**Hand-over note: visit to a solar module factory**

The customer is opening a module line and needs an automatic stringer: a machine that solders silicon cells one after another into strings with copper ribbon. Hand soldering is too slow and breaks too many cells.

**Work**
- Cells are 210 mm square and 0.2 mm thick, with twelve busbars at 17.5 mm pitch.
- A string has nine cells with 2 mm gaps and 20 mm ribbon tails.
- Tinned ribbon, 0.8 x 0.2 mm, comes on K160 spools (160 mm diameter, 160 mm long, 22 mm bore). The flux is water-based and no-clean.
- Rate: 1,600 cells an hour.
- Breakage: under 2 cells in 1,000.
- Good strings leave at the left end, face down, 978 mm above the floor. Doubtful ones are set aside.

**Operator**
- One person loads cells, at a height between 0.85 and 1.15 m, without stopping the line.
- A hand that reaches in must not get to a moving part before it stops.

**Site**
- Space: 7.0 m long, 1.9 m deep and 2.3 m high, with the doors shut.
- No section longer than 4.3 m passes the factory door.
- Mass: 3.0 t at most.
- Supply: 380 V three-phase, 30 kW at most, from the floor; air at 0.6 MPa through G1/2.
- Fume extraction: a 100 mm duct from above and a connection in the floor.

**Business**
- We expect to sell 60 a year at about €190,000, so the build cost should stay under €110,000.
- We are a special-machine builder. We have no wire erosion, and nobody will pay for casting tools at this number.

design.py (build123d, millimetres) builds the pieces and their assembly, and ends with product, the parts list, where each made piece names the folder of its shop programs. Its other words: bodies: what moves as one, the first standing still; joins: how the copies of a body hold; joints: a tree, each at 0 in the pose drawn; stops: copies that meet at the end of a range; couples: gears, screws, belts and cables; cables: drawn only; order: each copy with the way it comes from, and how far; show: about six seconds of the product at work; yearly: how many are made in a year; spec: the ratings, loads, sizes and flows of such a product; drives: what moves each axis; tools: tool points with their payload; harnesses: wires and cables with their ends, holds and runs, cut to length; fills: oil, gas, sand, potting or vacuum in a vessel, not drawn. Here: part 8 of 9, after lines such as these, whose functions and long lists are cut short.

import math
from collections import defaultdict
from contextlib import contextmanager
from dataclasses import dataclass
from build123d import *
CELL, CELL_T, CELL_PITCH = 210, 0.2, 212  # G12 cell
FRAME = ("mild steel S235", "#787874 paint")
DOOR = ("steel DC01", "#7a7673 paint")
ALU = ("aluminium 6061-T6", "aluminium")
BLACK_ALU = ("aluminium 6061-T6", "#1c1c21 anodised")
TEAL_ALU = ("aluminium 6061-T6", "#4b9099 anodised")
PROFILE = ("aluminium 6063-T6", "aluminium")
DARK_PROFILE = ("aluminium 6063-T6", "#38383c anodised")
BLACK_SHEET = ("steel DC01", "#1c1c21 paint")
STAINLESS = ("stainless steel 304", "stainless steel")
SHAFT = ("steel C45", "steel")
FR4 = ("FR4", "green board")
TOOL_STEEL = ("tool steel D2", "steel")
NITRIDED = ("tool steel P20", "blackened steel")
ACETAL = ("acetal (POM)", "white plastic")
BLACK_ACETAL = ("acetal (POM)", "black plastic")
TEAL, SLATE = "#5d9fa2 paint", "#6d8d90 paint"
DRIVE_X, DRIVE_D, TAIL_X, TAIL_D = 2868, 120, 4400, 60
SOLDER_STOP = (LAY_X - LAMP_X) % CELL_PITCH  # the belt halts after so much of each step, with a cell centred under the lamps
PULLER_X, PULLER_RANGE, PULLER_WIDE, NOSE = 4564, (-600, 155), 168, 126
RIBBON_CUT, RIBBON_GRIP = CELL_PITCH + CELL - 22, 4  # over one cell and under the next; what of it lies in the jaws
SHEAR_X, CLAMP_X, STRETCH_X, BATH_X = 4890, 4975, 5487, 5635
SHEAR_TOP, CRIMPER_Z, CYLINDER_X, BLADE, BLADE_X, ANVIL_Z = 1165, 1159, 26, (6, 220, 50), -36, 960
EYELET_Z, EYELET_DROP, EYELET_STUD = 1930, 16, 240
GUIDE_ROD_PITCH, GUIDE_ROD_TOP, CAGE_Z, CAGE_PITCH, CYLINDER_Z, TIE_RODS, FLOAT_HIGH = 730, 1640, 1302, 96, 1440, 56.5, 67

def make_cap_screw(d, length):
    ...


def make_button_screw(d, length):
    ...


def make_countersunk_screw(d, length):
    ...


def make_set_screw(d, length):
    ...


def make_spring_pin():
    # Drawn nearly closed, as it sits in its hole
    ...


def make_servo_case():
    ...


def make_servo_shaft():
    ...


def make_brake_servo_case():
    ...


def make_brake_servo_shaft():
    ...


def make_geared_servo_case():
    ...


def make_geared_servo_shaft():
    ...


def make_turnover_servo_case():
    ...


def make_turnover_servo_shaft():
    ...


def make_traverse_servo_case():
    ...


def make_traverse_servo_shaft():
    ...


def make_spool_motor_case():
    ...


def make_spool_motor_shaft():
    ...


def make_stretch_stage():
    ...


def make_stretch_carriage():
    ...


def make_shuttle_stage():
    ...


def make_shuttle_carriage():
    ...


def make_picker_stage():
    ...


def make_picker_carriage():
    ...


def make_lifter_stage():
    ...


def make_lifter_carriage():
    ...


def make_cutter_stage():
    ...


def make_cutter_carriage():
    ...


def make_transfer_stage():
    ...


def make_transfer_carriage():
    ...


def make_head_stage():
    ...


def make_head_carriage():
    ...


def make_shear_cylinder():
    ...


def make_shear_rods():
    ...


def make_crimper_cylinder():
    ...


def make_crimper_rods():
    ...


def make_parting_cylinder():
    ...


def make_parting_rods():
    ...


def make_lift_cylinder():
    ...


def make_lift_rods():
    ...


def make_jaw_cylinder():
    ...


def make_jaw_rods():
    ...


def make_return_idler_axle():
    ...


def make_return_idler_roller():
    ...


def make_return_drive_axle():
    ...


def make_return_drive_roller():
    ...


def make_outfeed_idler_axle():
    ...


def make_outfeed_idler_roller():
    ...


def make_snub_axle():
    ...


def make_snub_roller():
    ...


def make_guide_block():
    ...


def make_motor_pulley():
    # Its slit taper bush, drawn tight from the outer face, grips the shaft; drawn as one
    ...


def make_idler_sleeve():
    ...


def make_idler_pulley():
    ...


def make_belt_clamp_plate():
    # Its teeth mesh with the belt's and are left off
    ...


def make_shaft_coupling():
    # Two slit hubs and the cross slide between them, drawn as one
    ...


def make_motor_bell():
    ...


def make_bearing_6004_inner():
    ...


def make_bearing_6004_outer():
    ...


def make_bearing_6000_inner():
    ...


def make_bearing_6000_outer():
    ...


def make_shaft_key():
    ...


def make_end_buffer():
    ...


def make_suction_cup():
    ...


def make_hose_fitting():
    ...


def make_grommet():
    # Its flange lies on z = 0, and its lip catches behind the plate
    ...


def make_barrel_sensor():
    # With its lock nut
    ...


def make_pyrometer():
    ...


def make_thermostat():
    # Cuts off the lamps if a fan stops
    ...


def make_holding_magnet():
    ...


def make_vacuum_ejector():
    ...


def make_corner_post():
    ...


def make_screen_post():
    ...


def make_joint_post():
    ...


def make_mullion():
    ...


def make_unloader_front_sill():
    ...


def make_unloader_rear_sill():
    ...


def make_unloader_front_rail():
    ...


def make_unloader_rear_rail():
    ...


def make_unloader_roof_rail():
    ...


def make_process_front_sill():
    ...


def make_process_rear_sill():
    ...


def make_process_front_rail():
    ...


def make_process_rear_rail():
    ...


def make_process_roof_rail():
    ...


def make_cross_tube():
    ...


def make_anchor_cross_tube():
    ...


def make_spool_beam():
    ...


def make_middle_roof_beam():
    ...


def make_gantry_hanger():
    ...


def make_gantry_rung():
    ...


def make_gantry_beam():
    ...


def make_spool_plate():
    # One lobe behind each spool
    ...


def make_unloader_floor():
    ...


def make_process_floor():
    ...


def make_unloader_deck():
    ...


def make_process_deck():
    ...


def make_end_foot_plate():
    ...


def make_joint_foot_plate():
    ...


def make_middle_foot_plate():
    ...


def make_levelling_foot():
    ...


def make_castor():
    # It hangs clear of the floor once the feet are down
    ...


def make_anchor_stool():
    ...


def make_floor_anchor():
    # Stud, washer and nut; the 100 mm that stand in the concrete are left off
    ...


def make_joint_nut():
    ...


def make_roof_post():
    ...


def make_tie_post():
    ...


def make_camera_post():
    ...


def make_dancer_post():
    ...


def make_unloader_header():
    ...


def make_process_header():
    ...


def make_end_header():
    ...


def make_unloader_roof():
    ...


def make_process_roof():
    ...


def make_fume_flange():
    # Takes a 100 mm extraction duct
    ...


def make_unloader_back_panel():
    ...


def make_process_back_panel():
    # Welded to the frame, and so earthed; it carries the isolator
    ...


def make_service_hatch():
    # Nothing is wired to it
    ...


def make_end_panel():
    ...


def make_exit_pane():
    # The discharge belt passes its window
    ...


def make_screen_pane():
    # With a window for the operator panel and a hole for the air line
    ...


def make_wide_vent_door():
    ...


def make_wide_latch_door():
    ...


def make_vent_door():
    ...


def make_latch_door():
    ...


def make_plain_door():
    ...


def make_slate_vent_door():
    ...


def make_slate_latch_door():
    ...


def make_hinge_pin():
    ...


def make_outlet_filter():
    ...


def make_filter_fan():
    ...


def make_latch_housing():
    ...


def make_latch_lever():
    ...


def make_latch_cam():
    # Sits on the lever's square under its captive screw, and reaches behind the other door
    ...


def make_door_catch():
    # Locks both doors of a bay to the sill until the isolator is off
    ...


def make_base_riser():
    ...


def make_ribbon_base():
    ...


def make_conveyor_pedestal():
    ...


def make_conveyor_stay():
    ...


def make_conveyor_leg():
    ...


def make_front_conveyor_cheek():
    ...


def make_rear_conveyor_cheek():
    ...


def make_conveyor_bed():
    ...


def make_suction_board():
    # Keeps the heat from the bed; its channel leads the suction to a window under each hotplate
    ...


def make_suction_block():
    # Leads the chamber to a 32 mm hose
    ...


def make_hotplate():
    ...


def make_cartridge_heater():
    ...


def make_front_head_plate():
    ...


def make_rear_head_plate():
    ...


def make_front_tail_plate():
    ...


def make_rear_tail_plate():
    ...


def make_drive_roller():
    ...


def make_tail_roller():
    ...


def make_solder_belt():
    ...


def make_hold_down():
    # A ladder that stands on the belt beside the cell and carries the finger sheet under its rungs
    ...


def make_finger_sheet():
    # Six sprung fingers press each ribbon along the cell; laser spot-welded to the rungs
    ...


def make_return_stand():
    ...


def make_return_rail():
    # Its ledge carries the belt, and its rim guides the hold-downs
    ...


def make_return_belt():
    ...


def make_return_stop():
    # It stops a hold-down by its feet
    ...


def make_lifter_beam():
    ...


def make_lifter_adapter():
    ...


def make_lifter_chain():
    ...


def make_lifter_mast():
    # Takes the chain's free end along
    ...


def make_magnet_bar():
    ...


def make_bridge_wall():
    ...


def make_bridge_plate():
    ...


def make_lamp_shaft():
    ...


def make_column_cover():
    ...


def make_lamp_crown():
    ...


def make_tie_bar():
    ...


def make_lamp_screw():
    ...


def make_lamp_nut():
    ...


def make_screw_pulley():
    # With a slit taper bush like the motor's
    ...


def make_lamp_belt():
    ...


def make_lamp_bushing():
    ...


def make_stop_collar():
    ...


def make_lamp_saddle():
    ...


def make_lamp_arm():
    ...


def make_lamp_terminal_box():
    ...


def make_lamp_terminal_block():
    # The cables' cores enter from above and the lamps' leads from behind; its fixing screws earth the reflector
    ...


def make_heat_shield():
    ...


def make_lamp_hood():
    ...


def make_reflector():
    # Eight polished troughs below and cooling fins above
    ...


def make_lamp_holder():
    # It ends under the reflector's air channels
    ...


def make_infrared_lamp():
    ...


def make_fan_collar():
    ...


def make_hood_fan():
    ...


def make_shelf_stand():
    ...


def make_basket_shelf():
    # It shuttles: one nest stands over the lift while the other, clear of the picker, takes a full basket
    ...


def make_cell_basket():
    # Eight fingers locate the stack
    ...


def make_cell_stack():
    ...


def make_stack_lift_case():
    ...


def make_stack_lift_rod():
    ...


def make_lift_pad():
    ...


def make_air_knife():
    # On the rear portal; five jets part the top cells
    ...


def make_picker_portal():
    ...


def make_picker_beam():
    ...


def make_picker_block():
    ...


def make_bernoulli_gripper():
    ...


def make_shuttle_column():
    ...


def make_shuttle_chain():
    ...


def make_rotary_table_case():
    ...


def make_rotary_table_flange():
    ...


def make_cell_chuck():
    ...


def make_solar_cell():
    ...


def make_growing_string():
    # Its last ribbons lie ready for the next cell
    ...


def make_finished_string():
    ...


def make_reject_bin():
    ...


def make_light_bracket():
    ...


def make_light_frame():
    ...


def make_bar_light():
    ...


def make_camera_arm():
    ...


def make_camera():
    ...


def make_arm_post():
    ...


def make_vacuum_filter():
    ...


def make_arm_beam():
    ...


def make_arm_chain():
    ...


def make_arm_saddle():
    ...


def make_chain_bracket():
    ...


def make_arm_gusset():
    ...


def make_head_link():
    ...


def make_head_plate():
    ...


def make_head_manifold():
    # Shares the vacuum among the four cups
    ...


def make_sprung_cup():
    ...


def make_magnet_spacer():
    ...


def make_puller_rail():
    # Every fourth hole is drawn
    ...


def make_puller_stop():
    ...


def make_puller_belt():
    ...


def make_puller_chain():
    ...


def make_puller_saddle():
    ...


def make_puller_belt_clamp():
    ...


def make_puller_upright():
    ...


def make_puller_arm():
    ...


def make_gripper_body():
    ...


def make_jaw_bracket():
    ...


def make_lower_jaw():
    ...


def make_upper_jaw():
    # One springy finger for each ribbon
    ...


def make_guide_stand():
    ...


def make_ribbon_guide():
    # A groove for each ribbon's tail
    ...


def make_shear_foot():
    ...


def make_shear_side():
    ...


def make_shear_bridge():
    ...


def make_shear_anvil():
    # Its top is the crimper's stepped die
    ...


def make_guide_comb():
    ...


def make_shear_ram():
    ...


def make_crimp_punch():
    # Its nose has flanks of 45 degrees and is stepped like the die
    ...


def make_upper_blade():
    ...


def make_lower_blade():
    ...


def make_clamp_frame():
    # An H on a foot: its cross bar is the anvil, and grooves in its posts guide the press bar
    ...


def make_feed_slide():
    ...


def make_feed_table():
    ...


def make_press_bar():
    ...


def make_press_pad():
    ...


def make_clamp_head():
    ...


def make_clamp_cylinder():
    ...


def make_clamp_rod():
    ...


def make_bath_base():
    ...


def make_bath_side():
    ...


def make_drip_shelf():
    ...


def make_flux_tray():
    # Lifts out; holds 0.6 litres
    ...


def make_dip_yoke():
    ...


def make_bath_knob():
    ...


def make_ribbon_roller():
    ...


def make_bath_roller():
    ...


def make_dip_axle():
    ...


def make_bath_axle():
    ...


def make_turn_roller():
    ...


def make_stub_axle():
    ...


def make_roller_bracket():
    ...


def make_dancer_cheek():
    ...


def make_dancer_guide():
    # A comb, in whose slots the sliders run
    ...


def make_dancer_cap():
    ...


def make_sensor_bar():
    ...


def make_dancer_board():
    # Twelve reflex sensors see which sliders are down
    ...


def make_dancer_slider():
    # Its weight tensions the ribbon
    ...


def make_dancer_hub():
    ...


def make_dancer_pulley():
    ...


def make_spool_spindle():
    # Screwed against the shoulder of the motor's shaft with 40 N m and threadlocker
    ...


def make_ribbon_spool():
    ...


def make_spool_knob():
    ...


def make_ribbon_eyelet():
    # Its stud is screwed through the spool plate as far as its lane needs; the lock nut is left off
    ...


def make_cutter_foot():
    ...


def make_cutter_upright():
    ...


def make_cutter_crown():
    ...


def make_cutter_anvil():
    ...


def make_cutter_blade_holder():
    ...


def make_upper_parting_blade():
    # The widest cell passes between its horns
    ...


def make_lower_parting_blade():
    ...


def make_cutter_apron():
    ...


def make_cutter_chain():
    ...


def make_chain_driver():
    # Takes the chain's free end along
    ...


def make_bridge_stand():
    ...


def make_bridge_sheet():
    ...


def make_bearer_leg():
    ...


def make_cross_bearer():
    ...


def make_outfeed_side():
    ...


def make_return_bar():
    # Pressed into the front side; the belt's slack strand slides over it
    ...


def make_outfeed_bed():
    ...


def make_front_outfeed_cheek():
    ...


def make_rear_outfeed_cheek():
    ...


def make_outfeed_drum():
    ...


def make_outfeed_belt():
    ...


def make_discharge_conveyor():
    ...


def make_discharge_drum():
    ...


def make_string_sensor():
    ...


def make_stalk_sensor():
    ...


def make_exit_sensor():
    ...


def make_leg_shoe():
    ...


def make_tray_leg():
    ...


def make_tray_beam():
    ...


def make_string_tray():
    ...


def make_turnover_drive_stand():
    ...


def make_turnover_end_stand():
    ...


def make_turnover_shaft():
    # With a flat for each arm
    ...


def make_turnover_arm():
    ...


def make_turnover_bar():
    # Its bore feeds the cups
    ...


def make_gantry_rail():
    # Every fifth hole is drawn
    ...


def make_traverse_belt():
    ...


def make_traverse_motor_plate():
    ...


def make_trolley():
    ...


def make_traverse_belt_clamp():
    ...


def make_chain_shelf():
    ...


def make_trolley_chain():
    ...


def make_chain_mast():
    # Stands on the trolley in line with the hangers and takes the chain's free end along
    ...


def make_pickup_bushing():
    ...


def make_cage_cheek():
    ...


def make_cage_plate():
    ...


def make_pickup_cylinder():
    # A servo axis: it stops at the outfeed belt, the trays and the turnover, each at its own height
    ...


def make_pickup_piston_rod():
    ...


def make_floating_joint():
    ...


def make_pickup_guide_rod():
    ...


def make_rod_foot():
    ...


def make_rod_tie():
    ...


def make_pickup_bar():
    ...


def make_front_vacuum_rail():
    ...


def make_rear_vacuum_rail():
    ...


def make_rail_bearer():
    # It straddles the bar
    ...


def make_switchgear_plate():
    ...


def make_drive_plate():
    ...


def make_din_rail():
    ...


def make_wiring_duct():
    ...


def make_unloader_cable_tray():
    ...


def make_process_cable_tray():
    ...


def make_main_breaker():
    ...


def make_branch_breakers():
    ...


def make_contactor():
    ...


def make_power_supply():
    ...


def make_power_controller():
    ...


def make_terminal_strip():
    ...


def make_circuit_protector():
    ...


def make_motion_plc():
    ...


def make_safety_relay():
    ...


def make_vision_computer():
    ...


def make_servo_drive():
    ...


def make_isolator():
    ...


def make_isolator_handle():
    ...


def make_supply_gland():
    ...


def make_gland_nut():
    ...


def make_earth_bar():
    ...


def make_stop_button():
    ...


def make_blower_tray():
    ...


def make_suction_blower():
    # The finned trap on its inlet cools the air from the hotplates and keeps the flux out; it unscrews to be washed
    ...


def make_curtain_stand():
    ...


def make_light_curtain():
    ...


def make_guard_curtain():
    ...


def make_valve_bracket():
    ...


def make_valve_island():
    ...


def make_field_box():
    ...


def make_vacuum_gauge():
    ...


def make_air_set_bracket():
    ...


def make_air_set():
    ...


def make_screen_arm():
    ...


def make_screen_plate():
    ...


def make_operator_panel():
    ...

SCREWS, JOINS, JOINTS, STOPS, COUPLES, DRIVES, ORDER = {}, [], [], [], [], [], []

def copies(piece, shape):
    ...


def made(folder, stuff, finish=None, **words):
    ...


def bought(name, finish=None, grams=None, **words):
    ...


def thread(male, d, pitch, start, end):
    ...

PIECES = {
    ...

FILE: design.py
    "Bar light": bought("LED bar light 380 on mounting lugs, red, 24 V 12 W", "#1c1c21 paint", 620, material="aluminium"),
    "Camera arm": made("camera_arm", ALU),
    "Camera": bought("GigE camera 12 MP with 12 mm lens, power over Ethernet 48 V 4 W", "#1c1c21 paint", 260, material="aluminium"),
    "Arm post": made("arm_post", PROFILE, "#6c6e7a anodised"),
    "Vacuum filter": bought("vacuum filter with bowl on a bracket, 6 mm fittings, 100 L/min", "#343c48 plastic", 110, material="PBT"),
    "Arm beam": made("arm_beam", BLACK_ALU),
    "Arm chain": bought("energy chain 18 x 52, R 37, with push-in pegs at the free end", "#77777c plastic", 420, material="PA6"),
    "Arm saddle": made("arm_saddle", BLACK_ALU, "#55555a anodised"),
    "Chain bracket": made("chain_bracket", BLACK_ALU),
    "Arm gusset": made("arm_gusset", ALU, "#8a8a8e anodised"),
    "Head link": made("head_link", BLACK_ALU),
    "Head plate": made("head_plate", BLACK_ALU),
    "Head manifold": made("head_manifold", BLACK_ALU),
    "Sprung cup": bought("silicone bellows cup 12 on a spring plunger, M5", "#2a2a2e plastic", 18, material="aluminium", threads=[thread(True, 5, 0.8, (0, 0, 0), (0, 0, 5))]),
    "Magnet spacer": made("magnet_spacer", ALU),
    # Ribbon puller
    "Puller rail": bought("profile rail guide 25, rail 940", "steel", 3000, material="steel"),
    "Puller stop": made("puller_stop", BLACK_ALU),
    "Puller belt": bought("toothed belt HTD 5M-15, 2470 long, steel cord", "black rubber", 150, material="rubber"),
    "Puller chain": bought("energy chain 18 x 36, R 28, with push-in pegs at the free end", "#2c2c2a plastic", 330, material="PA6"),
    "Puller saddle": made("puller_saddle", BLACK_ALU, "#55555a anodised"),
    "Puller belt clamp": made("puller_belt_clamp", ALU),
    "Puller upright": made("puller_upright", ALU),
    "Puller arm": made("puller_arm", BLACK_ALU),
    "Gripper body": made("gripper_body", BLACK_ALU),
    "Jaw bracket": made("jaw_bracket", BLACK_ALU),
    "Lower jaw": made("lower_jaw", STAINLESS, "blackened steel"),
    "Upper jaw": made("upper_jaw", STAINLESS, "blackened steel"),
    "Guide stand": made("guide_stand", BLACK_ALU),
    "Ribbon guide": made("ribbon_guide", BLACK_ALU),
    # Shear and clamps
    "Shear foot": made("shear_foot", BLACK_ALU, "#55555a anodised"),
    "Shear side": made("shear_side", BLACK_ALU),
    "Shear bridge": made("shear_bridge", BLACK_ALU),
    "Shear anvil": made("shear_anvil", NITRIDED),
    "Guide comb": made("guide_comb", TOOL_STEEL),
    "Shear ram": made("shear_ram", BLACK_ALU),
    "Crimp punch": made("crimp_punch", NITRIDED),
    "Upper blade": made("upper_blade", TOOL_STEEL),
    "Lower blade": made("lower_blade", TOOL_STEEL),
    "Clamp frame": made("clamp_frame", ALU),
    "Feed slide": bought("air cylinder 20 x 20 with slide table on ball guides, end stops and reed switches", "aluminium", 850, material="aluminium"),
    "Feed table": bought("air cylinder 20 x 20 with slide table on ball guides, end stops and reed switches", "aluminium", 600, material="aluminium"),
    "Press bar": made("press_bar", ALU),
    "Press pad": made("press_pad", ("rubber PU", "#b8862c plastic")),
    "Clamp head": made("clamp_head", BLACK_ALU),
    "Clamp cylinder": bought("compact air cylinder 50 x 10 with long rod and reed switches", "#33343c paint", 480, material="aluminium"),
    "Clamp rod": bought("compact air cylinder 50 x 10 with long rod and reed switches", "chrome", 190, material="steel"),
    # Flux bath
    "Bath base": made("bath_base", ALU),
    "Bath side": made("bath_side", ALU),
    "Drip shelf": made("drip_shelf", BLACK_ACETAL),
    "Flux tray": made("flux_tray", ("UHMW-PE", "white plastic")),
    "Dip yoke": made("dip_yoke", STAINLESS),
    "Bath knob": bought("hand knob 75 with M8 x 24 stud", "black plastic", 90, material="steel", threads=[thread(True, 8, 1.25, (0, 0, 0), (0, 0, -24))]),
    "Ribbon roller": made("ribbon_roller", BLACK_ACETAL, "#4c505c plastic"),
    "Bath roller": made("bath_roller", BLACK_ACETAL),
    "Dip axle": made("dip_axle", STAINLESS),
    "Bath axle": made("bath_axle", STAINLESS),
    # Dancers and spools
    "Turn roller": made("turn_roller", ACETAL, "#a3a774 plastic"),
    "Stub axle": made("stub_axle", SHAFT, "blackened steel"),
    "Roller bracket": made("roller_bracket", ALU, "#55555a anodised"),
    "Dancer cheek": made("dancer_cheek", ALU, "#e8e8ea anodised"),
    "Dancer guide": made("dancer_guide", ALU),
    "Dancer cap": made("dancer_cap", BLACK_ALU),
    "Sensor bar": made("sensor_bar", BLACK_ACETAL),
    "Dancer board": made("dancer_board", FR4),
    "Dancer slider": made("dancer_slider", ("brass C360", "#9a9a78 nickel")),
    "Dancer hub": bought("grooved ribbon pulley 100 on a ball bearing, with an M5 stud", "steel", 4, material="steel", threads=[thread(True, 5, 0.8, (0, 3, 0), (0, 8, 0))]),
    "Dancer pulley": bought("grooved ribbon pulley 100 on a ball bearing, with an M5 stud", "#4e4a46 plastic", 55, material="acetal (POM)"),
    "Spool spindle": made("spool_spindle", SHAFT, "blackened steel", threads=[thread(False, 12, 1.75, (0, 0, 15), (0, 0, 39))]),
    "Ribbon spool": bought("spool DIN 46399 K160 with 8 kg of tinned copper ribbon", "#babbbf plastic", 8300, material="ABS"),
    "Spool knob": bought("clamping knob 45 with M10 x 20 stud", "black plastic", 55, material="steel", threads=[thread(True, 10, 1.5, (0, 0, 0), (0, 0, -20))]),
    "Ribbon eyelet": bought("ceramic guide eyelet, bore 4, on an M6 x 240 stud with lock nut", "zinc steel", 50, material="steel", threads=[thread(True, 6, 1, (0, 8, 0), (0, EYELET_STUD, 0))]),
    # String cutter
    "Cutter foot": made("cutter_foot", BLACK_ALU, "#2c3a3e anodised"),
    "Cutter upright": made("cutter_upright", TEAL_ALU),
    "Cutter crown": made("cutter_crown", BLACK_ALU),
    "Cutter anvil": made("cutter_anvil", TEAL_ALU),
    "Cutter blade holder": made("cutter_blade_holder", BLACK_ALU),
    "Upper parting blade": made("upper_parting_blade", TOOL_STEEL),
    "Lower parting blade": made("lower_parting_blade", TOOL_STEEL),
    "Cutter apron": made("cutter_apron", STAINLESS),
    "Cutter chain": bought("energy chain 18 x 44, R 35, with push-in pegs at the free end", "#2c2c2a plastic", 190, material="PA6"),
    "Chain driver": made("chain_driver", FRAME, "#26262a paint"),
    "Bridge stand": made("bridge_stand", TEAL_ALU, "#52787e anodised"),
    "Bridge sheet": made("bridge_sheet", STAINLESS),
    # Outfeed, discharge, trays and turnover
    "Bearer leg": made("bearer_leg", DARK_PROFILE),
    "Cross bearer": made("cross_bearer", BLACK_ALU),
    "Outfeed side": made("outfeed_side", BLACK_ALU, "#26262c anodised"),
    "Return bar": made("return_bar", ALU, "#8a6c78 anodised"),
    "Outfeed bed": made("outfeed_bed", ALU),
    "Front outfeed cheek": made("front_outfeed_cheek", ALU),
    "Rear outfeed cheek": made("rear_outfeed_cheek", ALU),
    "Outfeed drum": made("outfeed_drum", SHAFT),
    "Outfeed belt": bought("antistatic polyurethane belt 240 x 4780, ends prepared for heat splicing on the machine", "#2e3034 plastic", 1300, material="TPU"),
    "Discharge conveyor": bought("belt conveyor 240 x 2220 with drum motor 24 V 50 W, 0.4 m/s", "#2e3036 paint", 17000, material="aluminium"),
    "Discharge drum": bought("belt conveyor 240 x 2220 with drum motor 24 V 50 W, 0.4 m/s", "zinc steel", 1200, material="steel"),
    "String sensor": bought("photoelectric sensor on a slotted bracket, 24 V", "#26262c plastic", 70, material="PBT"),
    "Stalk sensor": bought("belt edge sensor on a stand, 24 V", "#26262c plastic", 160, material="aluminium"),
    "Exit sensor": bought("photoelectric sensor, 24 V", "#26262c plastic", 40, material="PBT"),
    "Leg shoe": made("leg_shoe", BLACK_ALU, "#44444c anodised"),
    "Tray leg": made("tray_leg", DARK_PROFILE),
    "Tray beam": made("tray_beam", PROFILE, "#5a5a60 anodised"),
    "String tray": made("string_tray", BLACK_SHEET),
    "Turnover drive stand": made("turnover_drive_stand", BLACK_ALU),
    "Turnover end stand": made("turnover_end_stand", BLACK_ALU),
    "Turnover shaft": made("turnover_shaft", SHAFT),
    "Turnover arm": made("turnover_arm", ALU),
    "Turnover bar": made("turnover_bar", PROFILE),
    # String pickup
    "Gantry rail": bought("profile rail guide 25, rail 1420", "steel", 4500, material="steel"),
    "Traverse belt": bought("toothed belt HTD 5M-15, 2940 long, steel cord", "black rubber", 180, material="rubber"),
    "Traverse motor plate": made("traverse_motor_plate", ALU),
    "Trolley": made("trolley", BLACK_ALU, "#2a2c34 anodised"),
    "Traverse belt clamp": made("traverse_belt_clamp", ALU),
    "Chain shelf": made("chain_shelf", FRAME),
    "Trolley chain": bought("energy chain 18 x 50, R 56, with push-in pegs at the free end", "#2c2c2a plastic", 330, material="PA6"),
    "Chain mast": made("chain_mast", FRAME),
    "Pickup bushing": bought("flanged linear ball bushing 30 x 45 x 123", "#8a8a8a paint", 680, material="steel"),
    "Cage cheek": made("cage_cheek", BLACK_ALU, "#3a403c anodised"),
    "Cage plate": made("cage_plate", BLACK_ALU, "#3a403c anodised"),
    "Pickup cylinder": bought("electric cylinder 76, stroke 110, ball screw lead 5, with built-in servo motor 200 W 220 V, 0.64 N m, brake and absolute encoder", "#868996 paint", 3600, material="aluminium"),
    "Pickup piston rod": bought("electric cylinder 76, stroke 110, ball screw lead 5, with built-in servo motor 200 W 220 V, 0.64 N m, brake and absolute encoder", "chrome", 900, material="steel", threads=[thread(True, 16, 1.5, (0, 0, 0), (0, 0, -20))]),
    "Floating joint": bought("flanged floating joint M16 x 1.5", "blackened steel", 420, material="steel", threads=[thread(False, 16, 1.5, (0, 0, FLOAT_HIGH), (0, 0, FLOAT_HIGH - 23))]),
    "Pickup guide rod": made("pickup_guide_rod", ("hardened shaft steel", "chrome")),
    "Rod foot": made("rod_foot", ALU, "#66666a anodised"),
    "Rod tie": made("rod_tie", ALU, "#7a7a7a anodised"),
    "Pickup bar": made("pickup_bar", PROFILE, "#5a5a60 anodised"),
    "Front vacuum rail": made("front_vacuum_rail", DARK_PROFILE, "#1c1c21 anodised"),
    "Rear vacuum rail": made("rear_vacuum_rail", DARK_PROFILE, "#1c1c21 anodised"),
    "Rail bearer": made("rail_bearer", ALU),
    # Controls and air
    "Switchgear plate": made("switchgear_plate", DOOR, TEAL),
    "Drive plate": made("drive_plate", DOOR, TEAL),
    "DIN rail": bought("mounting rail EN 60715 35 x 7.5 x 800", "zinc steel", 260, material="steel"),
    "Wiring duct": bought("slotted wiring duct 40 x 60 x 800 with three push rivets", "grey plastic", 330, material="PVC"),
    "Unloader cable tray": bought("slatted steel cable tray 500 x 30 x 2200", "zinc steel", 8600, material="steel"),
    "Process cable tray": bought("slatted steel cable tray 500 x 30 x 3600", "zinc steel", 14000, material="steel"),
    "Main breaker": bought("circuit breaker 4-pole C50 400 V with 100 mA residual current trip", "white plastic", 720, material="PA6"),
    "Branch breakers": bought("circuit breaker bank on a busbar, 400 V: 3-pole C40, 3-pole C10, 1-pole C6", "white plastic", 1450, material="PA6"),
    "Contactor": bought("contactor 3-pole 50 A 400 V, coil 24 V", "grey plastic", 850, material="PA6"),
    "Power supply": bought("rail power supply 220 V to 24 V 20 A 480 W", "aluminium", 1500, material="aluminium"),
    "Power controller": bought("solid-state power controller, 4 channels 220 V 12 A, each with its own fuse link and temperature limiter, EtherCAT", "black plastic", 1700, material="aluminium"),
    "Terminal strip": bought("terminal block group, 75 ways to 16 mm2, 600 V, with jumpers, fuse and earth terminals and end clamps", "grey plastic", 420, material="PA6"),
    "Circuit protector": bought("electronic fuse block 24 V 20 A, ten channels of 1 to 6 A, with 60 distribution terminals", "grey plastic", 620, material="PA6"),
    "Motion PLC": bought("motion PLC, EtherCAT, 48 inputs, 16 outputs and sensor feeds limited to 1 A, 8 thermocouples, 24 V 30 W; 17 motor drivers limited to 2.5 A on a 20 A feed of their own", "dark grey plastic", 1700, material="PC"),
    "Safety relay": bought("safety relay, 5 dual-channel inputs, monitored reset, 24 V 5 W", "yellow plastic", 380, material="PA6"),
    "Vision computer": bought("fanless vision computer with four PoE ports, 24 V 45 W", "black plastic", 1800, material="aluminium"),
    "Servo drive": bought("four-axis servo drive 4 x 400 W 220 V, EtherCAT, safe torque off", "dark grey plastic", 2600, material="aluminium"),
    "Isolator": bought("panel isolator 4-pole 63 A 400 V with lockable handle", "grey plastic", 380, material="PA6"),
    "Isolator handle": bought("panel isolator 4-pole 63 A 400 V with lockable handle", "red plastic", 18, material="PA6"),
    "Supply gland": bought("cable gland M40 x 1.5 for 5 x 16 mm2", "grey plastic", 60, material="PA6", threads=[thread(True, 40, 1.5, (0, 0, 0), (0, 0, -12))]),
    "Gland nut": bought("lock nut M40 x 1.5", "grey plastic", 10, material="PA6", threads=[thread(False, 40, 1.5, (0, 0, 0), (0, 0, 7))]),
    "Earth bar": bought("earth bar, five ways of 16 mm2", "brass", 190, material="brass"),
    "Stop button": bought("emergency stop button 40, twist to release, two break contacts 24 V, snap-in 30 x 30", "red plastic", 60, material="PA6"),
    "Blower tray": made("blower_tray", FRAME),
    "Suction blower": bought("side channel blower 400 W 380 V with thermal cut-out, 80 m3/h, -12 kPa, with inlet condensate trap and filter", "#8a8e92 paint", 11500, material="aluminium"),
    "Curtain stand": made("curtain_stand", BLACK_ALU),
    "Light curtain": bought("safety light curtain bar, type 4, 450 high, 24 V 4 W", "#141416 paint", 700, material="aluminium"),
    "Guard curtain": bought("safety light curtain bar, type 4, 14 mm, 1000 high, range 7 m, 24 V 4 W", FRAME[1], 1100, material="aluminium"),
    "Valve bracket": made("valve_bracket", BLACK_ALU),
    "Valve island": bought("valve island, eleven 5/2 valves 24 V 1 W, IO-Link, push-in fittings", "#d8d8cc plastic", 900, material="aluminium"),
    "Field box": bought("field I/O box, eight M8 ports for inputs or IO-Link, 24 V, EtherCAT", "#4c4c44 plastic", 420, material="PBT"),
    "Vacuum gauge": bought("digital vacuum switch, 24 V", "#9a9a94 plastic", 60, material="PBT"),
    "Air set bracket": made("air_set_bracket", BLACK_ALU),

    "Air set": bought("shut-off valve, filter-regulator, 24 V dump valve and distributor, G1/2, 0.6 MPa, 2000 L/min", "#b0b0ac paint", 750, material="aluminium", threads=[thread(False, 20.955, 1.814, (62, -25, 0), (48, -25, 0))]),
    "Screen arm": made("screen_arm", BLACK_ALU),
    "Screen plate": made("screen_plate", BLACK_ALU),
    "Operator panel": bought("10 inch touch panel in a case with start, reset and emergency stop buttons, 24 V 15 W", "#55585e paint", 2600, material="aluminium"),
}

if __name__ == "__main__":
    assembly = Compound(children=[
        *copies("Servo case", make_servo_case()),  # Servo case
        *copies("Servo shaft", make_servo_shaft()),  # Servo shaft
        *copies("Brake servo case", make_brake_servo_case()),  # Brake servo case
        *copies("Brake servo shaft", make_brake_servo_shaft()),  # Brake servo shaft
        *copies("Geared servo case", make_geared_servo_case()),  # Geared servo case
        *copies("Geared servo shaft", make_geared_servo_shaft()),  # Geared servo shaft
        *copies("Turnover servo case", make_turnover_servo_case()),  # Turnover servo case
        *copies("Turnover servo shaft", make_turnover_servo_shaft()),  # Turnover servo shaft
        *copies("Traverse servo case", make_traverse_servo_case()),  # Traverse servo case
        *copies("Traverse servo shaft", make_traverse_servo_shaft()),  # Traverse servo shaft
        *copies("Spool motor case", make_spool_motor_case()),  # Spool motor case
        *copies("Spool motor shaft", make_spool_motor_shaft()),  # Spool motor shaft
        *copies("Stretch stage", make_stretch_stage()),  # Stretch stage
        *copies("Stretch carriage", make_stretch_carriage()),  # Stretch carriage
        *copies("Shuttle stage", make_shuttle_stage()),  # Shuttle stage
        *copies("Shuttle carriage", make_shuttle_carriage()),  # Shuttle carriage
        *copies("Picker stage", make_picker_stage()),  # Picker stage
        *copies("Picker carriage", make_picker_carriage()),  # Picker carriage
        *copies("Lifter stage", make_lifter_stage()),  # Lifter stage
        *copies("Lifter carriage", make_lifter_carriage()),  # Lifter carriage
        *copies("Cutter stage", make_cutter_stage()),  # Cutter stage
        *copies("Cutter carriage", make_cutter_carriage()),  # Cutter carriage
        *copies("Transfer stage", make_transfer_stage()),  # Transfer stage
        *copies("Transfer carriage", make_transfer_carriage()),  # Transfer carriage
        *copies("Head stage", make_head_stage()),  # Head stage
        *copies("Head carriage", make_head_carriage()),  # Head carriage
        *copies("Shear cylinder", make_shear_cylinder()),  # Shear cylinder
        *copies("Shear rods", make_shear_rods()),  # Shear rods
        *copies("Crimper cylinder", make_crimper_cylinder()),  # Crimper cylinder
        *copies("Crimper rods", make_crimper_rods()),  # Crimper rods
        *copies("Parting cylinder", make_parting_cylinder()),  # Parting cylinder
        *copies("Parting rods", make_parting_rods()),  # Parting rods
        *copies("Lift cylinder", make_lift_cylinder()),  # Lift cylinder
        *copies("Lift rods", make_lift_rods()),  # Lift rods
        *copies("Jaw cylinder", make_jaw_cylinder()),  # Jaw cylinder
        *copies("Jaw rods", make_jaw_rods()),  # Jaw rods
        *copies("Return idler axle", make_return_idler_axle()),  # Return idler axle
        *copies("Return idler roller", make_return_idler_roller()),  # Return idler roller
        *copies("Return drive axle", make_return_drive_axle()),  # Return drive axle
        *copies("Return drive roller", make_return_drive_roller()),  # Return drive roller
        *copies("Outfeed idler axle", make_outfeed_idler_axle()),  # Outfeed idler axle
        *copies("Outfeed idler roller", make_outfeed_idler_roller()),  # Outfeed idler roller
        *copies("Snub axle", make_snub_axle()),  # Snub axle
        *copies("Snub roller", make_snub_roller()),  # Snub roller
        *copies("Guide block", make_guide_block()),  # Guide block
        *copies("Motor pulley", make_motor_pulley()),  # Motor pulley
        *copies("Idler sleeve", make_idler_sleeve()),  # Idler sleeve
        *copies("Idler pulley", make_idler_pulley()),  # Idler pulley
        *copies("Belt clamp plate", make_belt_clamp_plate()),  # Belt clamp plate
        *copies("Shaft coupling", make_shaft_coupling()),  # Shaft coupling
        *copies("Shaft key", make_shaft_key()),  # Shaft key
        *copies("Spring pin", make_spring_pin()),  # Spring pin
        *copies("Motor bell", make_motor_bell()),  # Motor bell
        *copies("Bearing 6004 inner", make_bearing_6004_inner()),  # Bearing 6004 inner
        *copies("Bearing 6004 outer", make_bearing_6004_outer()),  # Bearing 6004 outer
        *copies("Bearing 6000 inner", make_bearing_6000_inner()),  # Bearing 6000 inner
        *copies("Bearing 6000 outer", make_bearing_6000_outer()),  # Bearing 6000 outer
        *copies("End buffer", make_end_buffer()),  # End buffer
        *copies("Suction cup", make_suction_cup()),  # Suction cup
        *copies("Hose fitting", make_hose_fitting()),  # Hose fitting
        *copies("Grommet", make_grommet()),  # Grommet
        *copies("Barrel sensor", make_barrel_sensor()),  # Barrel sensor
        *copies("Pyrometer", make_pyrometer()),  # Pyrometer
        *copies("Thermostat", make_thermostat()),  # Thermostat
        *copies("Holding magnet", make_holding_magnet()),  # Holding magnet
        *copies("Vacuum ejector", make_vacuum_ejector()),  # Vacuum ejector
        *copies("Corner post", make_corner_post()),  # Corner post
        *copies("Screen post", make_screen_post()),  # Screen post
        *copies("Joint post", make_joint_post()),  # Joint post
        *copies("Mullion", make_mullion()),  # Mullion
        *copies("Unloader front sill", make_unloader_front_sill()),  # Unloader front sill
        *copies("Unloader rear sill", make_unloader_rear_sill()),  # Unloader rear sill
        *copies("Unloader front rail", make_unloader_front_rail()),  # Unloader front rail
        *copies("Unloader rear rail", make_unloader_rear_rail()),  # Unloader rear rail
        *copies("Unloader roof rail", make_unloader_roof_rail()),  # Unloader roof rail
        *copies("Process front sill", make_process_front_sill()),  # Process front sill
        *copies("Process rear sill", make_process_rear_sill()),  # Process rear sill
        *copies("Process front rail", make_process_front_rail()),  # Process front rail
        *copies("Process rear rail", make_process_rear_rail()),  # Process rear rail
        *copies("Process roof rail", make_process_roof_rail()),  # Process roof rail
        *copies("Cross tube", make_cross_tube()),  # Cross tube
        *copies("Anchor cross tube", make_anchor_cross_tube()),  # Anchor cross tube
        *copies("Spool beam", make_spool_beam()),  # Spool beam
        *copies("Middle roof beam", make_middle_roof_beam()),  # Middle roof beam
        *copies("Gantry hanger", make_gantry_hanger()),  # Gantry hanger
        *copies("Gantry rung", make_gantry_rung()),  # Gantry rung
        *copies("Gantry beam", make_gantry_beam()),  # Gantry beam
        *copies("Spool plate", make_spool_plate()),  # Spool plate
        *copies("Unloader floor", make_unloader_floor()),  # Unloader floor
        *copies("Process floor", make_process_floor()),  # Process floor
        *copies("Unloader deck", make_unloader_deck()),  # Unloader deck
        *copies("Process deck", make_process_deck()),  # Process deck
        *copies("End foot plate", make_end_foot_plate()),  # End foot plate
        *copies("Joint foot plate", make_joint_foot_plate()),  # Joint foot plate
        *copies("Middle foot plate", make_middle_foot_plate()),  # Middle foot plate
        *copies("Levelling foot", make_levelling_foot()),  # Levelling foot
        *copies("Castor", make_castor()),  # Castor
        *copies("Anchor stool", make_anchor_stool()),  # Anchor stool
        *copies("Floor anchor", make_floor_anchor()),  # Floor anchor
        *copies("Joint nut", make_joint_nut()),  # Joint nut
        *copies("Roof post", make_roof_post()),  # Roof post
        *copies("Tie post", make_tie_post()),  # Tie post
        *copies("Camera post", make_camera_post()),  # Camera post
        *copies("Dancer post", make_dancer_post()),  # Dancer post
        *copies("Unloader header", make_unloader_header()),  # Unloader header
        *copies("Process header", make_process_header()),  # Process header
        *copies("End header", make_end_header()),  # End header
        *copies("Unloader roof", make_unloader_roof()),  # Unloader roof
        *copies("Process roof", make_process_roof()),  # Process roof
        *copies("Fume flange", make_fume_flange()),  # Fume flange
        *copies("Unloader back panel", make_unloader_back_panel()),  # Unloader back panel
        *copies("Process back panel", make_process_back_panel()),  # Process back panel
        *copies("Service hatch", make_service_hatch()),  # Service hatch
        *copies("End panel", make_end_panel()),  # End panel
        *copies("Exit pane", make_exit_pane()),  # Exit pane
        *copies("Screen pane", make_screen_pane()),  # Screen pane
        *copies("Wide vent door", make_wide_vent_door()),  # Wide vent door
        *copies("Wide latch door", make_wide_latch_door()),  # Wide latch door
        *copies("Vent door", make_vent_door()),  # Vent door
        *copies("Latch door", make_latch_door()),  # Latch door
        *copies("Slate vent door", make_slate_vent_door()),  # Slate vent door
        *copies("Slate latch door", make_slate_latch_door()),  # Slate latch door
        *copies("Plain door", make_plain_door()),  # Plain door
        *copies("Hinge pin", make_hinge_pin()),  # Hinge pin
        *copies("Outlet filter", make_outlet_filter()),  # Outlet filter
        *copies("Filter fan", make_filter_fan()),  # Filter fan
        *copies("Teal outlet filter", make_outlet_filter()),  # Teal outlet filter
        *copies("Teal filter fan", make_filter_fan()),  # Teal filter fan
        *copies("Latch housing", make_latch_housing()),  # Latch housing
        *copies("Latch lever", make_latch_lever()),  # Latch lever
        *copies("Latch cam", make_latch_cam()),  # Latch cam
        *copies("Door catch", make_door_catch()),  # Door catch
        *copies("Base riser", make_base_riser()),  # Base riser
        *copies("Ribbon base", make_ribbon_base()),  # Ribbon base
        *copies("Conveyor pedestal", make_conveyor_pedestal()),  # Conveyor pedestal
        *copies("Conveyor stay", make_conveyor_stay()),  # Conveyor stay
        *copies("Conveyor leg", make_conveyor_leg()),  # Conveyor leg
        *copies("Front conveyor cheek", make_front_conveyor_cheek()),  # Front conveyor cheek
        *copies("Rear conveyor cheek", make_rear_conveyor_cheek()),  # Rear conveyor cheek
        *copies("Conveyor bed", make_conveyor_bed()),  # Conveyor bed
        *copies("Suction board", make_suction_board()),  # Suction board
        *copies("Suction block", make_suction_block()),  # Suction block
        *copies("Hotplate", make_hotplate()),  # Hotplate
        *copies("Cartridge heater", make_cartridge_heater()),  # Cartridge heater
        *copies("Front head plate", make_front_head_plate()),  # Front head plate
        *copies("Rear head plate", make_rear_head_plate()),  # Rear head plate
        *copies("Front tail plate", make_front_tail_plate()),  # Front tail plate
        *copies("Rear tail plate", make_rear_tail_plate()),  # Rear tail plate
        *copies("Drive roller", make_drive_roller()),  # Drive roller
        *copies("Tail roller", make_tail_roller()),  # Tail roller
        *copies("Solder belt", make_solder_belt()),  # Solder belt
        *copies("Hold down", make_hold_down()),  # Hold down
        *copies("Finger sheet", make_finger_sheet()),  # Finger sheet
        *copies("Return stand", make_return_stand()),  # Return stand
        *copies("Return rail", make_return_rail()),  # Return rail
        *copies("Return belt", make_return_belt()),  # Return belt
        *copies("Return stop", make_return_stop()),  # Return stop
        *copies("Lifter beam", make_lifter_beam()),  # Lifter beam
        *copies("Lifter adapter", make_lifter_adapter()),  # Lifter adapter
        *copies("Lifter chain", make_lifter_chain()),  # Lifter chain
        *copies("Lifter mast", make_lifter_mast()),  # Lifter mast
        *copies("Magnet bar", make_magnet_bar()),  # Magnet bar
        *copies("Bridge wall", make_bridge_wall()),  # Bridge wall
        *copies("Bridge plate", make_bridge_plate()),  # Bridge plate
        *copies("Lamp shaft", make_lamp_shaft()),  # Lamp shaft
        *copies("Column cover", make_column_cover()),  # Column cover
        *copies("Lamp crown", make_lamp_crown()),  # Lamp crown
        *copies("Tie bar", make_tie_bar()),  # Tie bar
        *copies("Lamp screw", make_lamp_screw()),  # Lamp screw
        *copies("Lamp nut", make_lamp_nut()),  # Lamp nut
        *copies("Screw pulley", make_screw_pulley()),  # Screw pulley
        *copies("Lamp belt", make_lamp_belt()),  # Lamp belt
        *copies("Lamp bushing", make_lamp_bushing()),  # Lamp bushing
        *copies("Stop collar", make_stop_collar()),  # Stop collar
        *copies("Lamp saddle", make_lamp_saddle()),  # Lamp saddle
        *copies("Lamp arm", make_lamp_arm()),  # Lamp arm
        *copies("Lamp terminal box", make_lamp_terminal_box()),  # Lamp terminal box
        *copies("Lamp terminal block", make_lamp_terminal_block()),  # Lamp terminal block
        *copies("Heat shield", make_heat_shield()),  # Heat shield
        *copies("Lamp hood", make_lamp_hood()),  # Lamp hood
        *copies("Reflector", make_reflector()),  # Reflector
        *copies("Lamp holder", make_lamp_holder()),  # Lamp holder
        *copies("Infrared lamp", make_infrared_lamp()),  # Infrared lamp
        *copies("Fan collar", make_fan_collar()),  # Fan collar
        *copies("Hood fan", make_hood_fan()),  # Hood fan
        *copies("Shelf stand", make_shelf_stand()),  # Shelf stand
        *copies("Basket shelf", make_basket_shelf()),  # Basket shelf
        *copies("Cell basket", make_cell_basket()),  # Cell basket
        *copies("Cell stack", make_cell_stack()),  # Cell stack
        *copies("Stack lift case", make_stack_lift_case()),  # Stack lift case
        *copies("Stack lift rod", make_stack_lift_rod()),  # Stack lift rod
        *copies("Lift pad", make_lift_pad()),  # Lift pad
        *copies("Air knife", make_air_knife()),  # Air knife
        *copies("Picker portal", make_picker_portal()),  # Picker portal
        *copies("Picker beam", make_picker_beam()),  # Picker beam
        *copies("Picker block", make_picker_block()),  # Picker block
        *copies("Bernoulli gripper", make_bernoulli_gripper()),  # Bernoulli gripper
        *copies("Shuttle column", make_shuttle_column()),  # Shuttle column
        *copies("Shuttle chain", make_shuttle_chain()),  # Shuttle chain
        *copies("Rotary table case", make_rotary_table_case()),  # Rotary table case
        *copies("Rotary table flange", make_rotary_table_flange()),  # Rotary table flange
        *copies("Cell chuck", make_cell_chuck()),  # Cell chuck
        *copies("Solar cell", make_solar_cell()),  # Solar cell
        *copies("Growing string", make_growing_string()),  # Growing string
        *copies("Finished string", make_finished_string()),  # Finished string
        *copies("Reject bin", make_reject_bin()),  # Reject bin
        *copies("Light bracket", make_light_bracket()),  # Light bracket
        *copies("Light frame", make_light_frame()),  # Light frame
        *copies("Bar light", make_bar_light()),  # Bar light
        *copies("Camera arm", make_camera_arm()),  # Camera arm
        *copies("Camera", make_camera()),  # Camera
        *copies("Arm post", make_arm_post()),  # Arm post
        *copies("Vacuum filter", make_vacuum_filter()),  # Vacuum filter
        *copies("Arm beam", make_arm_beam()),  # Arm beam
        *copies("Arm chain", make_arm_chain()),  # Arm chain
        *copies("Arm saddle", make_arm_saddle()),  # Arm saddle
        *copies("Chain bracket", make_chain_bracket()),  # Chain bracket
        *copies("Arm gusset", make_arm_gusset()),  # Arm gusset
        *copies("Head link", make_head_link()),  # Head link
        *copies("Head plate", make_head_plate()),  # Head plate
        *copies("Head manifold", make_head_manifold()),  # Head manifold
        *copies("Sprung cup", make_sprung_cup()),  # Sprung cup
        *copies("Magnet spacer", make_magnet_spacer()),  # Magnet spacer
        *copies("Puller rail", make_puller_rail()),  # Puller rail
        *copies("Puller stop", make_puller_stop()),  # Puller stop
        *copies("Puller belt", make_puller_belt()),  # Puller belt
        *copies("Puller chain", make_puller_chain()),  # Puller chain
        *copies("Puller saddle", make_puller_saddle()),  # Puller saddle
        *copies("Puller belt clamp", make_puller_belt_clamp()),  # Puller belt clamp
        *copies("Puller upright", make_puller_upright()),  # Puller upright
        *copies("Puller arm", make_puller_arm()),  # Puller arm
        *copies("Gripper body", make_gripper_body()),  # Gripper body
        *copies("Jaw bracket", make_jaw_bracket()),  # Jaw bracket
        *copies("Lower jaw", make_lower_jaw()),  # Lower jaw
        *copies("Upper jaw", make_upper_jaw()),  # Upper jaw
        *copies("Guide stand", make_guide_stand()),  # Guide stand
        *copies("Ribbon guide", make_ribbon_guide()),  # Ribbon guide
        *copies("Shear foot", make_shear_foot()),  # Shear foot
        *copies("Shear side", make_shear_side()),  # Shear side
        *copies("Shear bridge", make_shear_bridge()),  # Shear bridge
        *copies("Shear anvil", make_shear_anvil()),  # Shear anvil
        *copies("Guide comb", make_guide_comb()),  # Guide comb
        *copies("Shear ram", make_shear_ram()),  # Shear ram
        *copies("Crimp punch", make_crimp_punch()),  # Crimp punch
        *copies("Upper blade", make_upper_blade()),  # Upper blade
        *copies("Lower blade", make_lower_blade()),  # Lower blade
        *copies("Clamp frame", make_clamp_frame()),  # Clamp frame
        *copies("Feed slide", make_feed_slide()),  # Feed slide
        *copies("Feed table", make_feed_table()),  # Feed table
        *copies("Press bar", make_press_bar()),  # Press bar
        *copies("Press pad", make_press_pad()),  # Press pad
        *copies("Clamp head", make_clamp_head()),  # Clamp head
        *copies("Clamp cylinder", make_clamp_cylinder()),  # Clamp cylinder
        *copies("Clamp rod", make_clamp_rod()),  # Clamp rod
        *copies("Bath base", make_bath_base()),  # Bath base
        *copies("Bath side", make_bath_side()),  # Bath side
        *copies("Drip shelf", make_drip_shelf()),  # Drip shelf
        *copies("Flux tray", make_flux_tray()),  # Flux tray
        *copies("Dip yoke", make_dip_yoke()),  # Dip yoke
        *copies("Bath knob", make_bath_knob()),  # Bath knob
        *copies("Ribbon roller", make_ribbon_roller()),  # Ribbon roller
        *copies("Bath roller", make_bath_roller()),  # Bath roller
        *copies("Dip axle", make_dip_axle()),  # Dip axle
        *copies("Bath axle", make_bath_axle()),  # Bath axle
        *copies("Turn roller", make_turn_roller()),  # Turn roller
        *copies("Stub axle", make_stub_axle()),  # Stub axle
        *copies("Roller bracket", make_roller_bracket()),  # Roller bracket
        *copies("Dancer cheek", make_dancer_cheek()),  # Dancer cheek
        *copies("Dancer guide", make_dancer_guide()),  # Dancer guide
        *copies("Dancer cap", make_dancer_cap()),  # Dancer cap
        *copies("Sensor bar", make_sensor_bar()),  # Sensor bar
        *copies("Dancer board", make_dancer_board()),  # Dancer board
        *copies("Dancer slider", make_dancer_slider()),  # Dancer slider
        *copies("Dancer hub", make_dancer_hub()),  # Dancer hub
        *copies("Dancer pulley", make_dancer_pulley()),  # Dancer pulley
        *copies("Spool spindle", make_spool_spindle()),  # Spool spindle
        *copies("Ribbon spool", make_ribbon_spool()),  # Ribbon spool
        *copies("Spool knob", make_spool_knob()),  # Spool knob
        *copies("Ribbon eyelet", make_ribbon_eyelet()),  # Ribbon eyelet
        *copies("Cutter foot", make_cutter_foot()),  # Cutter foot
        *copies("Cutter upright", make_cutter_upright()),  # Cutter upright
        *copies("Cutter crown", make_cutter_crown()),  # Cutter crown
        *copies("Cutter anvil", make_cutter_anvil()),  # Cutter anvil
        *copies("Cutter blade holder", make_cutter_blade_holder()),  # Cutter blade holder
        *copies("Upper parting blade", make_upper_parting_blade()),  # Upper parting blade
        *copies("Lower parting blade", make_lower_parting_blade()),  # Lower parting blade
        *copies("Cutter apron", make_cutter_apron()),  # Cutter apron
        *copies("Cutter chain", make_cutter_chain()),  # Cutter chain
        *copies("Chain driver", make_chain_driver()),  # Chain driver
        *copies("Bridge stand", make_bridge_stand()),  # Bridge stand
        *copies("Bridge sheet", make_bridge_sheet()),  # Bridge sheet
        *copies("Bearer leg", make_bearer_leg()),  # Bearer leg
        *copies("Cross bearer", make_cross_bearer()),  # Cross bearer
        *copies("Outfeed side", make_outfeed_side()),  # Outfeed side
        *copies("Return bar", make_return_bar()),  # Return bar
        *copies("Outfeed bed", make_outfeed_bed()),  # Outfeed bed
        *copies("Front outfeed cheek", make_front_outfeed_cheek()),  # Front outfeed cheek
        *copies("Rear outfeed cheek", make_rear_outfeed_cheek()),  # Rear outfeed cheek
        *copies("Outfeed drum", make_outfeed_drum()),  # Outfeed drum
        *copies("Outfeed belt", make_outfeed_belt()),  # Outfeed belt
        *copies("Discharge conveyor", make_discharge_conveyor()),  # Discharge conveyor
        *copies("Discharge drum", make_discharge_drum()),  # Discharge drum
        *copies("String sensor", make_string_sensor()),  # String sensor
        *copies("Stalk sensor", make_stalk_sensor()),  # Stalk sensor
        *copies("Exit sensor", make_exit_sensor()),  # Exit sensor
        *copies("Leg shoe", make_leg_shoe()),  # Leg shoe
        *copies("Tray leg", make_tray_leg()),  # Tray leg
        *copies("Tray beam", make_tray_beam()),  # Tray beam
        *copies("String tray", make_string_tray()),  # String tray
        *copies("Turnover drive stand", make_turnover_drive_stand()),  # Turnover drive stand
        *copies("Turnover end stand", make_turnover_end_stand()),  # Turnover end stand
        *copies("Turnover shaft", make_turnover_shaft()),  # Turnover shaft
        *copies("Turnover arm", make_turnover_arm()),  # Turnover arm
        *copies("Turnover bar", make_turnover_bar()),  # Turnover bar
        *copies("Gantry rail", make_gantry_rail()),  # Gantry rail
        *copies("Traverse belt", make_traverse_belt()),  # Traverse belt
        *copies("Traverse motor plate", make_traverse_motor_plate()),  # Traverse motor plate
        *copies("Trolley", make_trolley()),  # Trolley
        *copies("Traverse belt clamp", make_traverse_belt_clamp()),  # Traverse belt clamp
        *copies("Chain shelf", make_chain_shelf()),  # Chain shelf
        *copies("Trolley chain", make_trolley_chain()),  # Trolley chain
        *copies("Chain mast", make_chain_mast()),  # Chain mast
        *copies("Pickup bushing", make_pickup_bushing()),  # Pickup bushing
        *copies("Cage cheek", make_cage_cheek()),  # Cage cheek
        *copies("Cage plate", make_cage_plate()),  # Cage plate
        *copies("Pickup cylinder", make_pickup_cylinder()),  # Pickup cylinder
        *copies("Pickup piston rod", make_pickup_piston_rod()),  # Pickup piston rod
        *copies("Floating joint", make_floating_joint()),  # Floating joint
        *copies("Pickup guide rod", make_pickup_guide_rod()),  # Pickup guide rod
        *copies("Rod foot", make_rod_foot()),  # Rod foot
        *copies("Rod tie", make_rod_tie()),  # Rod tie
        *copies("Pickup bar", make_pickup_bar()),  # Pickup bar
        *copies("Front vacuum rail", make_front_vacuum_rail()),  # Front vacuum rail
        *copies("Rear vacuum rail", make_rear_vacuum_rail()),  # Rear vacuum rail
        *copies("Rail bearer", make_rail_bearer()),  # Rail bearer
        *copies("Switchgear plate", make_switchgear_plate()),  # Switchgear plate
        *copies("Drive plate", make_drive_plate()),  # Drive plate
        *copies("DIN rail", make_din_rail()),  # DIN rail
        *copies("Wiring duct", make_wiring_duct()),  # Wiring duct
        *copies("Unloader cable tray", make_unloader_cable_tray()),  # Unloader cable tray
        *copies("Process cable tray", make_process_cable_tray()),  # Process cable tray
        *copies("Main breaker", make_main_breaker()),  # Main breaker
        *copies("Branch breakers", make_branch_breakers()),  # Branch breakers
        *copies("Contactor", make_contactor()),  # Contactor
        *copies("Power supply", make_power_supply()),  # Power supply
        *copies("Power controller", make_power_controller()),  # Power controller
        *copies("Terminal strip", make_terminal_strip()),  # Terminal strip
        *copies("Circuit protector", make_circuit_protector()),  # Circuit protector
        *copies("Motion PLC", make_motion_plc()),  # Motion PLC
        *copies("Safety relay", make_safety_relay()),  # Safety relay
        *copies("Vision computer", make_vision_computer()),  # Vision computer
        *copies("Servo drive", make_servo_drive()),  # Servo drive
        *copies("Isolator", make_isolator()),  # Isolator
        *copies("Isolator handle", make_isolator_handle()),  # Isolator handle
        *copies("Supply gland", make_supply_gland()),  # Supply gland
        *copies("Gland nut", make_gland_nut()),  # Gland nut
        *copies("Earth bar", make_earth_bar()),  # Earth bar
        *copies("Stop button", make_stop_button()),  # Stop button
        *copies("Blower tray", make_blower_tray()),  # Blower tray
        *copies("Suction blower", make_suction_blower()),  # Suction blower
        *copies("Curtain stand", make_curtain_stand()),  # Curtain stand
        *copies("Light curtain", make_light_curtain()),  # Light curtain
        *copies("Guard curtain", make_guard_curtain()),  # Guard curtain
        *copies("Valve bracket", make_valve_bracket()),  # Valve bracket
        *copies("Valve island", make_valve_island()),  # Valve island
        *copies("Field box", make_field_box()),  # Field box
        *copies("Vacuum gauge", make_vacuum_gauge()),  # Vacuum gauge
        *copies("Air set bracket", make_air_set_bracket()),  # Air set bracket
        *copies("Air set", make_air_set()),  # Air set
        *copies("Screen arm", make_screen_arm()),  # Screen arm
        *copies("Screen plate", make_screen_plate()),  # Screen plate
        *copies("Operator panel", make_operator_panel()),  # Operator panel
        *copies("Button screw M4x8", make_button_screw(4, 8)),  # Button screw M4x8
        *copies("Button screw M5x35", make_button_screw(5, 35)),  # Button screw M5x35
        *copies("Cap screw M4x10", make_cap_screw(4, 10)),  # Cap screw M4x10
        *copies("Cap screw M4x16", make_cap_screw(4, 16)),  # Cap screw M4x16
        *copies("Cap screw M4x20", make_cap_screw(4, 20)),  # Cap screw M4x20
        *copies("Cap screw M4x25", make_cap_screw(4, 25)),  # Cap screw M4x25
        *copies("Cap screw M4x45", make_cap_screw(4, 45)),  # Cap screw M4x45
        *copies("Cap screw M5x16", make_cap_screw(5, 16)),  # Cap screw M5x16
        *copies("Cap screw M5x20", make_cap_screw(5, 20)),  # Cap screw M5x20
        *copies("Cap screw M5x25", make_cap_screw(5, 25)),  # Cap screw M5x25
        *copies("Cap screw M5x30", make_cap_screw(5, 30)),  # Cap screw M5x30
        *copies("Cap screw M5x45", make_cap_screw(5, 45)),  # Cap screw M5x45
        *copies("Cap screw M5x60", make_cap_screw(5, 60)),  # Cap screw M5x60
        *copies("Cap screw M5x80", make_cap_screw(5, 80)),  # Cap screw M5x80
        *copies("Cap screw M6x10", make_cap_screw(6, 10)),  # Cap screw M6x10
        *copies("Cap screw M6x16", make_cap_screw(6, 16)),  # Cap screw M6x16
        *copies("Cap screw M6x20", make_cap_screw(6, 20)),  # Cap screw M6x20
        *copies("Cap screw M6x25", make_cap_screw(6, 25)),  # Cap screw M6x25
        *copies("Cap screw M6x40", make_cap_screw(6, 40)),  # Cap screw M6x40
        *copies("Cap screw M6x100", make_cap_screw(6, 100)),  # Cap screw M6x100
        *copies("Cap screw M6x140", make_cap_screw(6, 140)),  # Cap screw M6x140
        *copies("Cap screw M8x16", make_cap_screw(8, 16)),  # Cap screw M8x16
        *copies("Cap screw M8x30", make_cap_screw(8, 30)),  # Cap screw M8x30
        *copies("Cap screw M8x60", make_cap_screw(8, 60)),  # Cap screw M8x60
        *copies("Cap screw M10x100", make_cap_screw(10, 100)),  # Cap screw M10x100
        *copies("Countersunk screw M6x20", make_countersunk_screw(6, 20)),  # Countersunk screw M6x20
        *copies("Countersunk screw M8x25", make_countersunk_screw(8, 25)),  # Countersunk screw M8x25
        *copies("Set screw M10x10", make_set_screw(10, 10)),  # Set screw M10x10
    ])

STANDARDS = {"cap": "ISO4762", "button": "ISO7380", "countersunk": "ISO10642", "set": "ISO4026"}
LOW, HIGH = ({words["name"]: words["range"][k] for words in JOINTS if "range" in words} for k in (0, 1))
ROLLER_TURNS = {**dict.fromkeys(["inlet roller", "top roller", "bottom roller"], -360), **dict.fromkeys(["side roller", "dip roller"], -1080),
                **dict.fromkeys(["bath inlet roller", "bath outlet roller"], 1080)}
BELT_STEP, BELT_HALT = (round(math.degrees(way / (DRIVE_D / 2)), 1) for way in (CELL_PITCH, SOLDER_STOP))
PULL_TO_CRIMP, PULL_TO_CUT = (SHEAR_X + tool - drawn + RIBBON_GRIP - NOSE - PULLER_X for tool, drawn in ((CYLINDER_X, RIBBON_CUT / 2), (BLADE_X, RIBBON_CUT)))
